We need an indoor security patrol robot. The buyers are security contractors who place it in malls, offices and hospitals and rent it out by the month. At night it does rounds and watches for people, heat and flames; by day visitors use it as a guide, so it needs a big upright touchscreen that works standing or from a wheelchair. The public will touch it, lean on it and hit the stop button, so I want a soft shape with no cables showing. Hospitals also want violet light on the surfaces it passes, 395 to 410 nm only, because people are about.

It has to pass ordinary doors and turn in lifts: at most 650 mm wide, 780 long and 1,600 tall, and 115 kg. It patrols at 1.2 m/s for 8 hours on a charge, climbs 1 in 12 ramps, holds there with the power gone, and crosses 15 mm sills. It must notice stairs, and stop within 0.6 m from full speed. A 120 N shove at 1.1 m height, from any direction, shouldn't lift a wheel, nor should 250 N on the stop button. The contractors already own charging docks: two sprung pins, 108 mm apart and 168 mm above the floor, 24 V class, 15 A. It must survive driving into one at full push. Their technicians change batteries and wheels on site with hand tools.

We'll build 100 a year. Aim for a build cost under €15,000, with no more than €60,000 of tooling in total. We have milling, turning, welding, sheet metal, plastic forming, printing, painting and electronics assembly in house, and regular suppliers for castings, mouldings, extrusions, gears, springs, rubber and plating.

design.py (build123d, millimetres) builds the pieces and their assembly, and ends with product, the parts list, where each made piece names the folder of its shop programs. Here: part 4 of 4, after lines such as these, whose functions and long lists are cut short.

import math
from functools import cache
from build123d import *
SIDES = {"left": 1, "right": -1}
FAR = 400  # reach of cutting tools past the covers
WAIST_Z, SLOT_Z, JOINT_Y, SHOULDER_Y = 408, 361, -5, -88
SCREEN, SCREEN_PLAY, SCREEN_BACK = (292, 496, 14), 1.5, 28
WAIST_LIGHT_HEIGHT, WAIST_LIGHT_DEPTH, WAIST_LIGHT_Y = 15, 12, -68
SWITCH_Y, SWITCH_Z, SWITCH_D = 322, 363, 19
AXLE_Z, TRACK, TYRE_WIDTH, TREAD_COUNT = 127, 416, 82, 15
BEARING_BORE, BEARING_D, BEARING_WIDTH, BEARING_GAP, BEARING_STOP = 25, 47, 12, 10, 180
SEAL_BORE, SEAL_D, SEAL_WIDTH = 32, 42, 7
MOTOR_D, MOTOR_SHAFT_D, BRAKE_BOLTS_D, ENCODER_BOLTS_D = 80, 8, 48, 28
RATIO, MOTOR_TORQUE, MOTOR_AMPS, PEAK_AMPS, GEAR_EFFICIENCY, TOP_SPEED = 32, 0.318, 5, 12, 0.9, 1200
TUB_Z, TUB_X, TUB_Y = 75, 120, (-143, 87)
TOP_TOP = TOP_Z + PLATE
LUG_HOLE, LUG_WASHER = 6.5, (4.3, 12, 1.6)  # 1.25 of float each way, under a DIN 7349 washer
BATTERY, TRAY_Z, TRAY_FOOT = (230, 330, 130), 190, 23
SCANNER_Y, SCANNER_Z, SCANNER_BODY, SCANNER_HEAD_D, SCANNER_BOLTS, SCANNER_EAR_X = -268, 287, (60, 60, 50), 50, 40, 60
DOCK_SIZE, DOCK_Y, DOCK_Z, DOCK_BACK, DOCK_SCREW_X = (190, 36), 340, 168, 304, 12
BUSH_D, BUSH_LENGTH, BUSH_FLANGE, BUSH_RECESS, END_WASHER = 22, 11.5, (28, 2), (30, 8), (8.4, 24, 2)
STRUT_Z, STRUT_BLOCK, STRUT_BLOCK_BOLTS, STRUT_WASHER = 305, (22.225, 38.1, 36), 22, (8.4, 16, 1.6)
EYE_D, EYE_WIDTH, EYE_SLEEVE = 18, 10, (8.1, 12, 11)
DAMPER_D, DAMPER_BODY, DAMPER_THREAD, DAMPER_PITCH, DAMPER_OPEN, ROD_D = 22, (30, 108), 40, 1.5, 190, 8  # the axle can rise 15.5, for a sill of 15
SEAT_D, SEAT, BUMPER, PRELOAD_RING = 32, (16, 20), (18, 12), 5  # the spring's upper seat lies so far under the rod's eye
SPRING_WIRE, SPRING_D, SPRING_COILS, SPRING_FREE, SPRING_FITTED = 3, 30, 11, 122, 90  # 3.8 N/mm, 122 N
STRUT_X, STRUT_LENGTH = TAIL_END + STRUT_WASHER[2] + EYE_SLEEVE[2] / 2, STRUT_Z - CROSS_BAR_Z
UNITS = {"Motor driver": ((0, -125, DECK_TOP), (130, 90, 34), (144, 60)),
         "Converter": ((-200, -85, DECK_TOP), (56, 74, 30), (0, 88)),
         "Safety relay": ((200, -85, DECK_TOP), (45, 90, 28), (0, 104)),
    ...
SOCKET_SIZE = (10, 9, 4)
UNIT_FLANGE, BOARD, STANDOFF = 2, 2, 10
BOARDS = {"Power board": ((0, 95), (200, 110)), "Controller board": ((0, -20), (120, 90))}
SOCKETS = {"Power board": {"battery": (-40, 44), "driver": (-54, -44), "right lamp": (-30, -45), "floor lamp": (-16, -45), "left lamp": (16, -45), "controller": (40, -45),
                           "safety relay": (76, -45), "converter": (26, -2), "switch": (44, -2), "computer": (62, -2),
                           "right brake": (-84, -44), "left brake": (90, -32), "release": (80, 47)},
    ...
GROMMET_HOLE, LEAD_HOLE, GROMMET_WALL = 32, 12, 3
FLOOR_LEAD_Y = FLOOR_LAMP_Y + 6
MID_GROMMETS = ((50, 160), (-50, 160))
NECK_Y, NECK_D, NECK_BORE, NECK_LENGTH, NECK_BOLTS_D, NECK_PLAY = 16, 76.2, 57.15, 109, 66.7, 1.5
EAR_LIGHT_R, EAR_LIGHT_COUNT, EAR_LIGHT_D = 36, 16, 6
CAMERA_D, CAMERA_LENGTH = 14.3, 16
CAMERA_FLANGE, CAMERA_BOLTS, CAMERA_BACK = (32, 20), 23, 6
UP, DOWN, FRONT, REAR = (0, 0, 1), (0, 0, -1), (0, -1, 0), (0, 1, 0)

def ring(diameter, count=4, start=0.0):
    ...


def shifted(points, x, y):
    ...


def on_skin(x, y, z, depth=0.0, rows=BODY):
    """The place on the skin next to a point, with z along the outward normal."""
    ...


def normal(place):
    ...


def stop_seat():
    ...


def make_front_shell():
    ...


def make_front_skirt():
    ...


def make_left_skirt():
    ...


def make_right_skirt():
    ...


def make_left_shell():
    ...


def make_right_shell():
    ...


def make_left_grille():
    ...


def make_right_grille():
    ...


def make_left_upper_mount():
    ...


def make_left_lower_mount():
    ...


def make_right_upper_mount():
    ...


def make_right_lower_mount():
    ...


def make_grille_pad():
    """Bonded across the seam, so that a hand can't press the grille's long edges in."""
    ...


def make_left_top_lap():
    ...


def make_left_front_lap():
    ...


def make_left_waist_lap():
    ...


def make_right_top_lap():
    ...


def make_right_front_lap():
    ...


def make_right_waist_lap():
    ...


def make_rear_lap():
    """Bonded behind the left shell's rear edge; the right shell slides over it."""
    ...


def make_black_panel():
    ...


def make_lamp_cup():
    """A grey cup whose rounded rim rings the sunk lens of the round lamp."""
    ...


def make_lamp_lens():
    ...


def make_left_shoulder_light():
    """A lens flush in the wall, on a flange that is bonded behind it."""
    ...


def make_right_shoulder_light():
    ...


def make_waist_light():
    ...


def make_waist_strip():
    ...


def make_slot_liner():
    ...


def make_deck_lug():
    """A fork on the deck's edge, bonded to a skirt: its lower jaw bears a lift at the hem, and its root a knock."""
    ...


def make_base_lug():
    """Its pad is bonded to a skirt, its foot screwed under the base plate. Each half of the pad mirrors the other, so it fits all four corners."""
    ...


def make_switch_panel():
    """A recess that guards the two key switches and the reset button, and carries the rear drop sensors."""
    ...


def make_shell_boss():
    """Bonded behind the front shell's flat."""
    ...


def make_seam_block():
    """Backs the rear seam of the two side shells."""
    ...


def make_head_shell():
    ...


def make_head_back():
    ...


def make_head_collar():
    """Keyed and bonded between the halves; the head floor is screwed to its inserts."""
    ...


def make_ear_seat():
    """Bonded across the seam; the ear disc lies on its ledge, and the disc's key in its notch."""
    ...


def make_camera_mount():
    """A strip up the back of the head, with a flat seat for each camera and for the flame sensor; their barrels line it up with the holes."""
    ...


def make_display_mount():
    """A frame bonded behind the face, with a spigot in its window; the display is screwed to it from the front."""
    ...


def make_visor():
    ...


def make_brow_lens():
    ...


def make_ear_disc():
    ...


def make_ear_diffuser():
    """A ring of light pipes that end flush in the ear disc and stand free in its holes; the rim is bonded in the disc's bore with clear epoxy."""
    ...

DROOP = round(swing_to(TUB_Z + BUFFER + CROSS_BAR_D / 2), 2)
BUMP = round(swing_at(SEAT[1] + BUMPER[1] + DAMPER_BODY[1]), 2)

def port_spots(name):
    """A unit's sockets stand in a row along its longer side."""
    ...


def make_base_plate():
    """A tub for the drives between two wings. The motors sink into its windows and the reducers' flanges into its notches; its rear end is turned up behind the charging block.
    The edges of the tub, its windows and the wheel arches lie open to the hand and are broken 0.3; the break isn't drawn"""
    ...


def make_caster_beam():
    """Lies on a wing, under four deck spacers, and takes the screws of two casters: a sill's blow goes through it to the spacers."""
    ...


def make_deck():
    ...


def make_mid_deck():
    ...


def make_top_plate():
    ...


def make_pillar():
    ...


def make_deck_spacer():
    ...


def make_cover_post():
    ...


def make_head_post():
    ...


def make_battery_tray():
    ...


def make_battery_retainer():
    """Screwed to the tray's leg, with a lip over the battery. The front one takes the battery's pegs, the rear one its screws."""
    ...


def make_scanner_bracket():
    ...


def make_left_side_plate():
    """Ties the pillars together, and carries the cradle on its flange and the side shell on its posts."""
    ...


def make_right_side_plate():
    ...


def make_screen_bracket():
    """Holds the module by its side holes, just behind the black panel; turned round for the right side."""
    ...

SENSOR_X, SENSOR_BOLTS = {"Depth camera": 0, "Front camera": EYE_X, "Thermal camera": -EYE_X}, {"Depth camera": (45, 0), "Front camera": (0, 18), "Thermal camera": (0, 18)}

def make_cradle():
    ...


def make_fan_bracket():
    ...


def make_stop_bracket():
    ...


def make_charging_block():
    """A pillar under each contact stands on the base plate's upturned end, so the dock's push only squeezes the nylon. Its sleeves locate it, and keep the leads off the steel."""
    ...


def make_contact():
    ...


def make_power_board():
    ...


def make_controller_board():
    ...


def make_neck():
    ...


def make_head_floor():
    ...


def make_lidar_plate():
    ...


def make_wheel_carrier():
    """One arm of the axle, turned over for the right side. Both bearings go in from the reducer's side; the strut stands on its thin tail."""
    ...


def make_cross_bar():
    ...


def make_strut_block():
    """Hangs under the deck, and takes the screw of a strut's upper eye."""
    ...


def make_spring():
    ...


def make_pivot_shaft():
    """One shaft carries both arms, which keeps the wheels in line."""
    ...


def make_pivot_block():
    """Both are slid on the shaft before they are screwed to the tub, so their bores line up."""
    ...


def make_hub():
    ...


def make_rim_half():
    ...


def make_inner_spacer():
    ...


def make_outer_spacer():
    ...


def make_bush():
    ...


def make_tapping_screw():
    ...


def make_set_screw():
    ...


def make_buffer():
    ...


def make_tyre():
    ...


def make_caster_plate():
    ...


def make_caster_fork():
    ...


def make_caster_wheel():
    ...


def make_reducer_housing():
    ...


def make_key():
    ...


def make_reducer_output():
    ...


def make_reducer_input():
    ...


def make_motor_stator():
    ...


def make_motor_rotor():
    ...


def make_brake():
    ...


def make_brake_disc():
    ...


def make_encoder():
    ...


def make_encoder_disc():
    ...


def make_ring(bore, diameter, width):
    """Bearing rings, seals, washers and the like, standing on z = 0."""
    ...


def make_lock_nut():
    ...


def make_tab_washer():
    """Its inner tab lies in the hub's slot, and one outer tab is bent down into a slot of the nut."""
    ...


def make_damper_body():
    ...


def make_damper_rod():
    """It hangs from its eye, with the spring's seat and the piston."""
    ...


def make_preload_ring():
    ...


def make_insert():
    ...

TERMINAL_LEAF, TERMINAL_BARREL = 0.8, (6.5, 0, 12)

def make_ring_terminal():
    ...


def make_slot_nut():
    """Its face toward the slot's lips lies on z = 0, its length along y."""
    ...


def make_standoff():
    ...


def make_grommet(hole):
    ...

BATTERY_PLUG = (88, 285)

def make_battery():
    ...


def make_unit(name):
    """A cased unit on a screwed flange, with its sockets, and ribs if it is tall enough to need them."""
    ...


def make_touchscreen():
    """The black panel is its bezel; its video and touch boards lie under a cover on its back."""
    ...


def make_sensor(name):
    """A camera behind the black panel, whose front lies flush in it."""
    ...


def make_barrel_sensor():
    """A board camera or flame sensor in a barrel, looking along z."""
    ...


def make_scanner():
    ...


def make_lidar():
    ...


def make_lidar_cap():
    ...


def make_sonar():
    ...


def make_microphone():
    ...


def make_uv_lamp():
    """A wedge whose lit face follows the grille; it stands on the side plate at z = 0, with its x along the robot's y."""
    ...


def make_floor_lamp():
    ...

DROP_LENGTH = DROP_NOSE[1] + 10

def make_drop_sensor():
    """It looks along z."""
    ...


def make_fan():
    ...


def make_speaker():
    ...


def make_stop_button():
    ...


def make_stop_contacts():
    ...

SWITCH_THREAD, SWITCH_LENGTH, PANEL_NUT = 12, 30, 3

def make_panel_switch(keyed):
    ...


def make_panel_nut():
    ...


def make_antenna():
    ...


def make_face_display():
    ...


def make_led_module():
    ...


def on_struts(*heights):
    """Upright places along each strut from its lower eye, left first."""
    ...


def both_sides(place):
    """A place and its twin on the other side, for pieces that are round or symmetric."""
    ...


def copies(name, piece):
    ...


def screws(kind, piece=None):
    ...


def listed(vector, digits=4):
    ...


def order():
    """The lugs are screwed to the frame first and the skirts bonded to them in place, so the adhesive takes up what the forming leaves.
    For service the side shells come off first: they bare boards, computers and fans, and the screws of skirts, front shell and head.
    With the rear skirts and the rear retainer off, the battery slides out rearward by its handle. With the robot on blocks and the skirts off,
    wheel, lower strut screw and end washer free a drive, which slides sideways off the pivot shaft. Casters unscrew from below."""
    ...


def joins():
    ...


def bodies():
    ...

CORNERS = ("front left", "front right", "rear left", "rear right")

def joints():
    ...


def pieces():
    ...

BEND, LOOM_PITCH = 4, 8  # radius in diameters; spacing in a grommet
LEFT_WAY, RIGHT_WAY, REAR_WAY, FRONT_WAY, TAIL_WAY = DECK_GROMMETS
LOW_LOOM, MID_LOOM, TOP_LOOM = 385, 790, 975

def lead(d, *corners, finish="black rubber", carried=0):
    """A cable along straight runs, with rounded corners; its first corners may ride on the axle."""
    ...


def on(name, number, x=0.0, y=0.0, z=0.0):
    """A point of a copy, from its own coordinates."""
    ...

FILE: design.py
def port(name, label, shift=0.0):
    if name in BOARDS:
        u, v = SOCKETS[name][label]
        return on(name, 1, u + shift, v, BOARD)
    return on(name, 1, *port_spots(name)[label], UNITS[name][1][2] + SOCKET_SIZE[2])


def level(point, z):
    return Vector(*tuple(point)[:2], z)


def leave(point, z):
    return [point, level(point, z)]


def reach(z, point):
    return [level(point, z), point]


def riser(grommet, lane, start, end):
    """An upright run through a grommet, in its middle (lane 0) or in one of six lanes round it."""
    spot = shifted([(0, 0), *ring(2 * LOOM_PITCH, 6)], *grommet)[lane]
    return [level(spot, start), level(spot, end)]


def drive_cables():
    """Motor, encoder and brake leads run forward along the arm, and hang in loops, one inside the other, between there and the deck."""
    found = []
    for (side, s), grommet in zip(SIDES.items(), (LEFT_WAY, RIGHT_WAY)):
        for name, d, (x, y, z), (plane, out, low, loop, high), lanes, top in (("motor", 6, (55, -MOTOR_D / 2, AXLE_Z), (123, -66, 200, -144, 272), (3, 2), 440),
                                                                              ("encoder", 4, (12, -16, AXLE_Z + 8), (126, -74, 190, -154, 284), (0, 0), 425),
                                                                              ("brake", 3, (28, -28, AXLE_Z), (122, -82, 180, -164, 296), (5, 6), 410)):
            found.append(lead(d, (s * x, y, z), (s * x, out, z), (s * plane, out, z), (s * plane, out, low), (s * plane, loop, low), (s * plane, loop, high),
                              *riser(grommet, lanes[s < 0], high, top), *reach(top, port("Power board" if name == "brake" else "Motor driver", f"{side} {name}")), carried=4))
    return found


def supply_cables():
    power, red, end = "Power board", "#b3261e rubber", BATTERY[1] / 2 + 20
    x, z = BATTERY_PLUG
    left, right = MID_GROMMETS
    stop, second = on("Stop contacts", 1, -14, 0, -18), on("Stop contacts", 1, 14, 0, -18)
    found = [lead(4.5, (x - 12, end, z + rise), (x - 12, end + 24, z + rise), *riser(REAR_WAY, lane, z + rise, LOW_LOOM + rise + 10), *reach(LOW_LOOM + rise + 10, port(power, "battery", shift)), finish=colour)
             for rise, lane, shift, colour in ((4, 0, 3.6, red), (-4, 3, -3.6, "black rubber"))]
    for k, y, rise, colour in ((1, 270, 4, red), (2, 240, -4, "black rubber")):
        barrel = on("Ring terminal", k, *TERMINAL_BARREL)
        found.append(lead(3, barrel, (barrel.X, y, DOCK_Z), (x + 12, y, z + rise), (x + 12, end, z + rise), finish=colour))
    safety, yellow, behind_switches = "Safety relay", "#e0b400 rubber", SWITCH_Y - SWITCH_LENGTH - 22

    def switch(name, u=0.0, v=0.0):
        back = on(name, 1, u, v, -SWITCH_LENGTH)
        return [back, Vector(back.X, behind_switches + 2 * v, back.Z)]
    found += [lead(3, *switch("Main switch"), *riser(TAIL_WAY, 1, SWITCH_Z, z), (x, TAIL_WAY[1], z), (x, end, z)),
              lead(3, *switch("Release switch", 0, -4), *riser(TAIL_WAY, 0, SWITCH_Z - 4, z + 5), (x, TAIL_WAY[1] - 14, z + 5), (x, end, z + 5), finish=red),
              lead(3, *switch("Release switch", 4, 3), level(switch("Release switch", 4, 3)[1], 435), *reach(435, port(power, "release")), finish=red),
              lead(2.5, *switch("Release switch", -4, 3), *switch("Reset button", 4, 3)[::-1], finish=yellow),
              lead(3.5, *switch("Reset button", -4, 3), level(switch("Reset button", -4, 3)[1], 445), (200, 200, 445), *reach(445, port(safety, "panel")), finish=yellow),
              lead(3.5, (x, end, z - 5), (x, end + 42, z - 5), *riser(REAR_WAY, 2, z - 5, LOW_LOOM + 45), *reach(LOW_LOOM + 45, port("Controller board", "battery"))),
              lead(4, *leave(port(power, "safety relay"), 415), *reach(415, port(safety, "power")), finish=yellow),
              lead(4, *leave(port("Motor driver", "stop"), 470), (160, -150, 470), *reach(470, port(safety, "driver")), finish=yellow),
              lead(6, *leave(port(power, "driver"), 455), *reach(455, port("Motor driver", "supply")), finish=red),
              lead(5, *leave(port(power, "converter"), 465), *reach(465, port("Converter", "supply")), finish=red),
              lead(3.5, *leave(port(power, "controller"), LOW_LOOM - 10), *reach(LOW_LOOM - 10, port("Controller board", "power"))),
              lead(4, *leave(port(safety, "first channel"), 475), *riser(left, 2, 475, stop.Z), (stop.X + 20, stop.Y, stop.Z), stop, finish=yellow),
              lead(4, *leave(port(safety, "second channel"), 485), *riser(right, 2, 485, TOP_TOP + 8), (second.X - 32, second.Y, second.Z), second, finish=yellow),
              lead(4.5, *leave(port(power, "computer"), 400), *riser(left, 6, 400, MID_LOOM), *reach(MID_LOOM, port("Navigation computer", "supply"))),
              lead(4, *leave(port(power, "switch"), 410), *riser(left, 1, 410, MID_LOOM + 10), *reach(MID_LOOM + 10, port("Ethernet switch", "supply"))),
              lead(3, (0, FLOOR_LEAD_Y, TUB_Z + 1), (0, FLOOR_LEAD_Y, 90), (124, FLOOR_LEAD_Y, 90), (124, FLOOR_LEAD_Y, 225), (134, 0, 260), riser(LEFT_WAY, 1, 0, 402)[1], *reach(402, port(power, "floor lamp"))),
              lead(4, *leave(port("Converter", "screen"), 430), (-40, -170, 430), level((-40, -170), on("Touchscreen", 1, 0, -160, -78).Z), on("Touchscreen", 1, -40, -160, -SCREEN_BACK)),
              lead(4, *leave(port("Converter", "vision"), 480), *riser(right, 4, 480, MID_LOOM), *reach(MID_LOOM, port("Vision computer", "supply"))),
              lead(3.5, *leave(port("Converter", "hub"), 490), *riser(right, 3, 490, TOP_LOOM), *reach(TOP_LOOM, port("USB hub", "supply"))),
              lead(3, *leave(port("Converter", "fans"), 500), *riser(right, 1, 500, 740), *reach(740, on("Fan", 2, -10, -40, 12))),
              lead(3, *leave(on("Fan", 2, 10, -40, 12), 755), *reach(755, on("Fan", 1, -10, -40, 12)))]
    for k, (side, s) in enumerate(SIDES.items(), 1):
        lamp = on("UV lamp", k, 0, -105, 0)
        found.append(lead(3.5, lamp, (s * 100, lamp.Y, lamp.Z), (s * 100, lamp.Y, 510), *reach(510, port(power, f"{side} lamp"))))
    return found


def data_cables():
    navigation, vision, switch, controller, blue = "Navigation computer", "Vision computer", "Ethernet switch", "Controller board", "#2f5fa8 rubber"
    left, right = MID_GROMMETS
    scanner, speaker, picture = on("Scanner", 1, 0, SCANNER_BODY[1] / 2, 14), on("Speaker", 1, z=34), on("Touchscreen", 1, -30, 135, -SCREEN_BACK)
    found = [lead(3.5, *leave(port(controller, "driver"), 400), *reach(400, port("Motor driver", "bus"))),
             lead(3.5, *leave(port(controller, "computer"), 420), *riser(left, 5, 420, MID_LOOM - 10), *reach(MID_LOOM - 10, port(navigation, "bus"))),
             lead(5, scanner, *riser(FRONT_WAY, 0, scanner.Z, 520), *riser(right, 6, 520, MID_LOOM + 20), *reach(MID_LOOM + 20, port(switch, "scanner")), finish=blue),
             lead(5, *leave(port(switch, "navigation"), MID_LOOM + 30), *reach(MID_LOOM + 30, port(navigation, "network")), finish=blue),
             lead(5, *leave(port(switch, "vision"), MID_LOOM - 20), *reach(MID_LOOM - 20, port(vision, "network")), finish=blue),
             lead(6, picture, level(port(navigation, "screen"), picture.Z - 30), port(navigation, "screen")),
             lead(3.5, speaker, (0, 140, speaker.Z), *reach(speaker.Z, port(navigation, "speaker"))),
             lead(4, *leave(port("USB hub", "uplink"), TOP_LOOM - 20), *reach(TOP_LOOM - 100, port(vision, "hub")))]
    found += [lead(3.5, on(name, 1, 0, -13 - (name == "Depth camera"), -35), on(name, 1, 0, -90, -35), on(name, 1, 0, -90, -65), *reach(TOP_LOOM - 45 - 8 * k, port(vision, name))) for k, name in enumerate(SENSOR_X)]
    for k, (side, s) in enumerate(SIDES.items(), 1):
        found += [lead(2.5, *leave(on("Antenna", k, z=-6), 880), *reach(880, port(navigation, f"{side} antenna"))),
                  lead(2.5, on("Microphone", k + 1, z=-5), on("Microphone", k + 1, z=-16), (s * 154, 5, 1058), (s * 154, 5, 1005), (s * 110, 20, 1005), *reach(TOP_LOOM + 15, port("USB hub", f"{side} microphone")))]
    return found + [lead(2.5, on("Microphone", 1, z=-5), on("Microphone", 1, z=-16), (0, -88, 1085), (0, -88, TOP_LOOM), *reach(TOP_LOOM, port("USB hub", "front microphone")))]


def head_cables():
    neck, back = (0, NECK_Y), -CAMERA_LENGTH - CAMERA_BACK
    found = [lead(5, *leave(on("Lidar", 1), TOP_LOOM - 30), *reach(TOP_LOOM - 70, port("Ethernet switch", "lidar")), finish="#2f5fa8 rubber")]
    for label, lane, z, start in (("left ear", 1, -15, [on("Head camera", 1, z=back)]), ("right ear", 4, 15, [on("Head camera", 2, z=back)]), ("rear camera", 2, -5, [on("Head camera", 3, z=back)]),
                                  ("up camera", 3, 5, [on("Head camera", 4, z=back), on("Head camera", 4, z=back - 26)]), ("face", 5, 10, [on("Face display", 1, z=-13)])):
        found.append(lead(3.5, *start, *riser(neck, lane, start[-1].Z, TOP_LOOM + z), *reach(TOP_LOOM + z, port("USB hub", label))))
    flame, brow = on("Flame sensor", 1, 5, 0, back), [on("LED module", 2, u, 0, -3) for u in (5, -5)]
    rings = [[on("Ear LED ring", k, 0, v, 0) for v in (-EAR_LIGHT_R, EAR_LIGHT_R)] for k in (1, 2)]
    chained = on("Flame sensor", 1, -5, 0, back)
    found += [lead(3.5, flame, (-14, NECK_Y + 50, flame.Z), (-14, NECK_Y - 12, flame.Z), *riser(neck, 6, flame.Z - 30, TOP_LOOM - 25), *riser(MID_GROMMETS[0], 4, TOP_LOOM - 25, 430),
                   *reach(430, port("Controller board", "head"))),
              lead(3, chained, chained + (0, -30, 0), rings[0][0] + (-40, 0, 0), rings[0][0])]
    return found + [lead(3, top, top + (-40 * s, 0, 0), lamp + (55 * s, 30, 0), lamp + (0, 30, 0), lamp) for s, (_, top), lamp in zip(SIDES.values(), rings, brow)]


def sensor_cables():
    """Sonars are linked in pairs; every lead ends on the controller board."""
    def home(z, label):
        return reach(z, port("Controller board", label))
    found = []
    for upper, label, grommet, lane, z in ((1, "front", FRONT_WAY, 5, 0), (3, "left front", FRONT_WAY, 1, 5), (5, "right front", FRONT_WAY, 4, 5), (7, "left", LEFT_WAY, 2, 60),
                                           (9, "left rear", REAR_WAY, 6, 30), (11, "left tail", TAIL_WAY, 2, 25), (13, "right", RIGHT_WAY, 3, 60), (15, "right rear", REAR_WAY, 4, 35),
                                           (17, "right tail", TAIL_WAY, 4, 25)):
        out = on("Sonar", upper + 1, 4, 0, -36)
        found += [lead(2.5, *[on("Sonar", upper + k, -4, 0, depth) for k, depth in ((0, -20), (0, -32), (1, -32), (1, -20))]),
                  lead(2.5, on("Sonar", upper + 1, 4, 0, -20), out, *riser(grommet, lane, out.Z - 4, LOW_LOOM + z), *home(LOW_LOOM + z, f"{label} sonars"))]
    for k, corner in enumerate(("left front", "right front", "left rear", "right rear"), 1):
        out = on("Drop sensor", k, z=-DROP_LENGTH - 14)
        found.append(lead(2.5, on("Drop sensor", k, z=-DROP_LENGTH), out, *home(out.Z, f"{corner} drop")))
    for k, (side, s) in enumerate(SIDES.items()):
        strip = both_sides(on_skin(FAR, 10, SLOT_Z, WAIST_LIGHT_DEPTH + 3))[k].position
        found += [lead(2.5, strip, strip + (-30 * s, 0, 0), (s * 200, 10, LOW_LOOM + 8), *home(LOW_LOOM + 8, f"{side} waist")),
                  lead(2.5, on("LED module", 3 + k, z=-3), on("LED module", 3 + k, z=-15), (s * 156, -88, 950), (s * 156, -88, 450), *home(450, f"{side} shoulder"))]
    return found + [lead(3, on("LED module", 1, z=-3), on("Lamp cup", 1, z=-50), *home(470, "round lamp"))]


if __name__ == "__main__":
    assembly = Compound(children=[
        *copies("Base plate", make_base_plate()),  # Base plate
        *copies("Deck", make_deck()),  # Deck
        *copies("Mid deck", make_mid_deck()),  # Mid deck
        *copies("Top plate", make_top_plate()),  # Top plate
        *copies("Deck spacer", make_deck_spacer()),  # Deck spacer
        *copies("Pillar", make_pillar()),  # Pillar
        *copies("Slot nut", make_slot_nut()),  # Slot nut
        *copies("Left side plate", make_left_side_plate()),  # Left side plate
        *copies("Right side plate", make_right_side_plate()),  # Right side plate
        *copies("Cover post", make_cover_post()),  # Cover post
        *copies("Cradle", make_cradle()),  # Cradle
        *copies("Screen bracket", make_screen_bracket()),  # Screen bracket
        *copies("Battery tray", make_battery_tray()),  # Battery tray
        *copies("Battery retainer", make_battery_retainer()),  # Battery retainer
        *copies("Scanner bracket", make_scanner_bracket()),  # Scanner bracket
        *copies("Fan bracket", make_fan_bracket()),  # Fan bracket
        *copies("Stop bracket", make_stop_bracket()),  # Stop bracket
        *copies("Charging block", make_charging_block()),  # Charging block
        *copies("Contact", make_contact()),  # Contact
        *copies("Ring terminal", make_ring_terminal()),  # Ring terminal
        *copies("Caster beam", make_caster_beam()),  # Caster beam
        *copies("Switch panel", make_switch_panel()),  # Switch panel
        *copies("Pivot shaft", make_pivot_shaft()),  # Pivot shaft
        *copies("Pivot block", make_pivot_block()),  # Pivot block
        *copies("Bush", make_bush()),  # Bush
        *copies("End washer", make_ring(*END_WASHER)),  # End washer
        *copies("Buffer", make_buffer()),  # Buffer
        *copies("Cross bar", make_cross_bar()),  # Cross bar
        *copies("Strut block", make_strut_block()),  # Strut block
        *copies("Damper body", make_damper_body()),  # Damper body
        *copies("Damper rod", make_damper_rod()),  # Damper rod
        *copies("Damper bumper", make_ring(ROD_D, *BUMPER)),  # Damper bumper
        *copies("Eye sleeve", make_ring(*EYE_SLEEVE)),  # Eye sleeve
        *copies("Strut washer", make_ring(*STRUT_WASHER)),  # Strut washer
        *copies("Spring", make_spring()),  # Spring
        *copies("Preload ring", make_preload_ring()),  # Preload ring
        *copies("Wheel carrier", make_wheel_carrier()),  # Wheel carrier
        *copies("Bearing inner ring", make_ring(BEARING_BORE, 32, BEARING_WIDTH)),  # Bearing inner ring
        *copies("Bearing outer ring", make_ring(32.6, BEARING_D, BEARING_WIDTH)),  # Bearing outer ring
        *copies("Inner spacer", make_inner_spacer()),  # Inner spacer
        *copies("Outer spacer", make_outer_spacer()),  # Outer spacer
        *copies("Shaft seal", make_ring(SEAL_BORE, SEAL_D, SEAL_WIDTH)),  # Shaft seal
        *copies("Hub", make_hub()),  # Hub
        *copies("Tab washer", make_tab_washer()),  # Tab washer
        *copies("Lock nut", make_lock_nut()),  # Lock nut
        *copies("Key", make_key()),  # Key
        *copies("Rim half", make_rim_half()),  # Rim half
        *copies("Tyre", make_tyre()),  # Tyre
        *copies("Reducer housing", make_reducer_housing()),  # Reducer housing
        *copies("Reducer output", make_reducer_output()),  # Reducer output
        *copies("Reducer input", make_reducer_input()),  # Reducer input
        *copies("Motor stator", make_motor_stator()),  # Motor stator
        *copies("Motor rotor", make_motor_rotor()),  # Motor rotor
        *copies("Brake", make_brake()),  # Brake
        *copies("Brake disc", make_brake_disc()),  # Brake disc
        *copies("Encoder", make_encoder()),  # Encoder
        *copies("Encoder disc", make_encoder_disc()),  # Encoder disc
        *copies("Caster plate", make_caster_plate()),  # Caster plate
        *copies("Caster fork", make_caster_fork()),  # Caster fork
        *copies("Caster wheel", make_caster_wheel()),  # Caster wheel
        *copies("Front skirt", make_front_skirt()),  # Front skirt
        *copies("Left skirt", make_left_skirt()),  # Left skirt
        *copies("Right skirt", make_right_skirt()),  # Right skirt
        *copies("Front shell", make_front_shell()),  # Front shell
        *copies("Left shell", make_left_shell()),  # Left shell
        *copies("Right shell", make_right_shell()),  # Right shell
        *copies("Left grille", make_left_grille()),  # Left grille
        *copies("Right grille", make_right_grille()),  # Right grille
        *copies("Left upper mount", make_left_upper_mount()),  # Left upper mount
        *copies("Left lower mount", make_left_lower_mount()),  # Left lower mount
        *copies("Right upper mount", make_right_upper_mount()),  # Right upper mount
        *copies("Right lower mount", make_right_lower_mount()),  # Right lower mount
        *copies("Grille pad", make_grille_pad()),  # Grille pad
        *copies("Left top lap", make_left_top_lap()),  # Left top lap
        *copies("Right top lap", make_right_top_lap()),  # Right top lap
        *copies("Rear lap", make_rear_lap()),  # Rear lap
        *copies("Left front lap", make_left_front_lap()),  # Left front lap

        *copies("Right front lap", make_right_front_lap()),  # Right front lap
        *copies("Left waist lap", make_left_waist_lap()),  # Left waist lap
        *copies("Right waist lap", make_right_waist_lap()),  # Right waist lap
        *copies("Black panel", make_black_panel()),  # Black panel
        *copies("Lamp cup", make_lamp_cup()),  # Lamp cup
        *copies("Lamp lens", make_lamp_lens()),  # Lamp lens
        *copies("Left shoulder light", make_left_shoulder_light()),  # Left shoulder light
        *copies("Right shoulder light", make_right_shoulder_light()),  # Right shoulder light
        *copies("Waist light", make_waist_light()),  # Waist light
        *copies("Slot liner", make_slot_liner()),  # Slot liner
        *copies("Deck lug", make_deck_lug()),  # Deck lug
        *copies("Base lug", make_base_lug()),  # Base lug
        *copies("Lug washer", make_ring(*LUG_WASHER)),  # Lug washer
        *copies("Shell boss", make_shell_boss()),  # Shell boss
        *copies("Seam block", make_seam_block()),  # Seam block
        *copies("Insert", make_insert()),  # Insert
        *copies("Neck", make_neck()),  # Neck
        *copies("Head floor", make_head_floor()),  # Head floor
        *copies("Head post", make_head_post()),  # Head post
        *copies("Lidar plate", make_lidar_plate()),  # Lidar plate
        *copies("Head shell", make_head_shell()),  # Head shell
        *copies("Head back", make_head_back()),  # Head back
        *copies("Head collar", make_head_collar()),  # Head collar
        *copies("Ear seat", make_ear_seat()),  # Ear seat
        *copies("Camera mount", make_camera_mount()),  # Camera mount
        *copies("Display mount", make_display_mount()),  # Display mount
        *copies("Visor", make_visor()),  # Visor
        *copies("Brow lens", make_brow_lens()),  # Brow lens
        *copies("Ear disc", make_ear_disc()),  # Ear disc
        *copies("Ear diffuser", make_ear_diffuser()),  # Ear diffuser
        *copies("Battery", make_battery()),  # Battery
        *copies("Main switch", make_panel_switch(True)),  # Main switch
        *copies("Release switch", make_panel_switch(True)),  # Release switch
        *copies("Reset button", make_panel_switch(False)),  # Reset button
        *copies("Panel nut", make_panel_nut()),  # Panel nut
        *copies("Safety relay", make_unit("Safety relay")),  # Safety relay
        *copies("Power board", make_power_board()),  # Power board
        *copies("Controller board", make_controller_board()),  # Controller board
        *copies("Standoff", make_standoff()),  # Standoff
        *copies("Grommet", make_grommet(GROMMET_HOLE)),  # Grommet
        *copies("Motor driver", make_unit("Motor driver")),  # Motor driver
        *copies("Converter", make_unit("Converter")),  # Converter
        *copies("Navigation computer", make_unit("Navigation computer")),  # Navigation computer
        *copies("Vision computer", make_unit("Vision computer")),  # Vision computer
        *copies("Ethernet switch", make_unit("Ethernet switch")),  # Ethernet switch
        *copies("USB hub", make_unit("USB hub")),  # USB hub
        *copies("Antenna", make_antenna()),  # Antenna
        *copies("Fan", make_fan()),  # Fan
        *copies("Speaker", make_speaker()),  # Speaker
        *copies("Stop button", make_stop_button()),  # Stop button
        *copies("Stop contacts", make_stop_contacts()),  # Stop contacts
        *copies("Touchscreen", make_touchscreen()),  # Touchscreen
        *copies("Face display", make_face_display()),  # Face display
        *copies("Lidar", make_lidar()),  # Lidar
        *copies("Lidar cap", make_lidar_cap()),  # Lidar cap
        *copies("Scanner", make_scanner()),  # Scanner
        *copies("Depth camera", make_sensor("Depth camera")),  # Depth camera
        *copies("Front camera", make_sensor("Front camera")),  # Front camera
        *copies("Thermal camera", make_sensor("Thermal camera")),  # Thermal camera
        *copies("Head camera", make_barrel_sensor()),  # Head camera
        *copies("Flame sensor", make_barrel_sensor()),  # Flame sensor
        *copies("Sonar", make_sonar()),  # Sonar
        *copies("Drop sensor", make_drop_sensor()),  # Drop sensor
        *copies("Microphone", make_microphone()),  # Microphone
        *copies("UV lamp", make_uv_lamp()),  # UV lamp
        *copies("Floor lamp", make_floor_lamp()),  # Floor lamp
        *copies("Waist strip", make_waist_strip()),  # Waist strip
        *copies("Ear LED ring", make_ring(2 * EAR_LIGHT_R - 10, 2 * EAR_LIGHT_R + 10, 2)),  # Ear LED ring
        *copies("LED module", make_led_module()),  # LED module
        *screws("ISO10642 M4x12"),  # Countersunk screw M4x12
        *screws("ISO4762 M3x8"),  # Cap screw M3x8
        *screws("ISO4762 M3x10"),  # Cap screw M3x10
        *screws("ISO4762 M3x16"),  # Cap screw M3x16
        *screws("ISO4762 M3x25"),  # Cap screw M3x25
        *screws("ISO4762 M4x12"),  # Cap screw M4x12
        *screws("ISO4762 M4x30"),  # Cap screw M4x30
        *screws("ISO4762 M4x45"),  # Cap screw M4x45
        *screws("ISO4762 M5x12"),  # Cap screw M5x12
        *screws("ISO4762 M5x20"),  # Cap screw M5x20
        *screws("ISO4762 M8x25"),  # Cap screw M8x25
        *screws("ISO4026 M6x10", make_set_screw()),  # Set screw M6x10
        *screws("TAPPING 2.9x9.5", make_tapping_screw()),  # Tapping screw 2.9x9.5
        *screws("ISO7380 M3x6"),  # Button screw M3x6
        *screws("ISO7380 M4x5"),  # Button screw M4x5
        *screws("ISO7380 M4x8"),  # Button screw M4x8
        *screws("ISO7380 M4x10"),  # Button screw M4x10
        *screws("ISO7380 M4x12"),  # Button screw M4x12
        *screws("ISO7380 M4x16"),  # Button screw M4x16
        *screws("ISO7380 M5x10"),  # Button screw M5x10
        *screws("ISO7380 M6x16"),  # Button screw M6x16
        *screws("ISO7380 M8x20"),  # Button screw M8x20
        *screws("ISO7380 M8x30"),  # Button screw M8x30
        *screws("ISO7380 M8x40"),  # Button screw M8x40
    ])

    wheel_torque = round(MOTOR_TORQUE * RATIO * GEAR_EFFICIENCY, 1)
    product = {
        "name": "Indoor security patrol robot",
        "yearly": 100,
        "pieces": pieces(),
        "bodies": bodies(),
        "joins": joins(),
        "joints": joints(),
        "stops": [{"joint": "suspension", "at": at, "between": between} for k in (1, 2)
                  for at, between in ((DROOP, ["Cross bar-1", f"Buffer-{k}"]), (BUMP, [f"Damper body-{k}", f"Damper bumper-{k}"]))],
        "loops": [{"between": [f"{side} rod", "frame"], "at": listed(eye.position), "axis": [1, 0, 0]} for side, eye in zip(SIDES, on_struts(STRUT_LENGTH))],
        "springs": [{"copy": f"Spring-{k}", "from": [f"{side} damper", listed(on("Spring", k))], "to": [f"{side} rod", listed(on("Spring", k, z=SPRING_FITTED))]} for k, side in enumerate(SIDES, 1)],
        "couples": [{"follows": f"{side} rotor", "drive": f"{side} wheel", "ratio": RATIO, "between": [f"Reducer input-{k + 1}", f"Reducer output-{k + 1}"], "unit": True} for k, side in enumerate(SIDES)],
        "drives": [{"joint": f"{side} wheel", "by": [f"Motor stator-{k + 1}", f"Motor rotor-{k + 1}"], "rated": wheel_torque, "peak": round(wheel_torque * PEAK_AMPS / MOTOR_AMPS, 1),
                    "speed": round(math.degrees(TOP_SPEED / AXLE_Z)), "brake": True} for k, side in enumerate(SIDES)],
        "rolls": {"along": list(FRONT), "wheels": [[f"{side} wheel", f"Tyre-{k + 1}"] for k, side in enumerate(SIDES)] + [[f"{c} caster", f"Caster wheel-{k + 1}"] for k, c in enumerate(CORNERS)]},
        # 25.6 V, 40 A: battery, turned on by the main switch and charged through the two contacts, which are dead off the dock -> power board.
        # The battery reports its charge, current, temperature and the charger's presence by CAN to the controller board.
        # 25.6 V, 20 A fuse, through the precharge relay and then the main relay: motor driver -> each motor (5 A, 12 A peak) and its encoder.
        # The controller switches both relays, and ends the precharge after 0.5 s. A PTC fuse that trips at 0.5 A guards the 10 ohm resistor, which bears 0.7 A.
        # 25.6 V, 5 A fuse, through the safety relay: the coils of those relays, both brakes (8 W each) by the brake relay, and by a 3 A fuse and a MOSFET the three UV-A lamps.
        # Both contacts of the stop button go to the safety relay, which cuts that rail and both channels of the driver's safe torque off until the reset button is pressed.
        # A freewheel diode on that rail takes the brakes' current until their relay has dropped out; then a 33 V suppressor ends it quickly.
        # The controller measures the driver's supply behind the main relay, and won't start again if a welded contact keeps it up.
        # 25.6 V, 2 A, the battery's reserve, which stays live when it is off or flat: release switch -> both brakes. Its second contact opens the stop loop, so the robot can only be pushed.
        # 25.6 V, 5 A fuse: navigation computer -> speaker, antennas, video and touch; 2 A fuse: Ethernet switch -> both lidars by PoE, data to both computers.
        # 12 V, 10 A, from the converter (7.5 A fuse): touchscreen, fans, vision computer -> three front cameras, USB hub -> head cameras, face display, microphones.
        # 5 V, 2 A (1.9 A drawn at most), from the power board: controller board -> sonars, drop sensors, flame sensor, and through a 5 V buffer all lights; CAN to the motor driver, the battery and the navigation computer.
        "cables": drive_cables() + supply_cables() + data_cables() + head_cables() + sensor_cables(),
        "order": order(),
        "show": [{"light": True, "seconds": 0.5},
                 {"move": {"front left swivel": 180, "front right swivel": -180, "roll": 120}, "seconds": 1},
                 {"move": {"roll": 1550}, "seconds": 2},
                 {"move": {"front left swivel": 0, "front right swivel": 0, "rear left swivel": 180, "rear right swivel": -180, "roll": 1430}, "seconds": 1},
                 {"move": {"roll": 700}, "seconds": 2}],
        "spec": {"size": [578, 695, 1440], "grams": 100000, "volts": 25.6, "watts": 200, "run_hours": 8,  # on patrol; the UV lamps add 36 W
                 "loads": [{"on": "Stop button-1", "newtons": 250, "way": listed(-normal(stop_seat()))},
                           {"on": "Contact-1", "newtons": 350, "way": list(FRONT)}]},  # the drives' peak thrust against the dock
    }
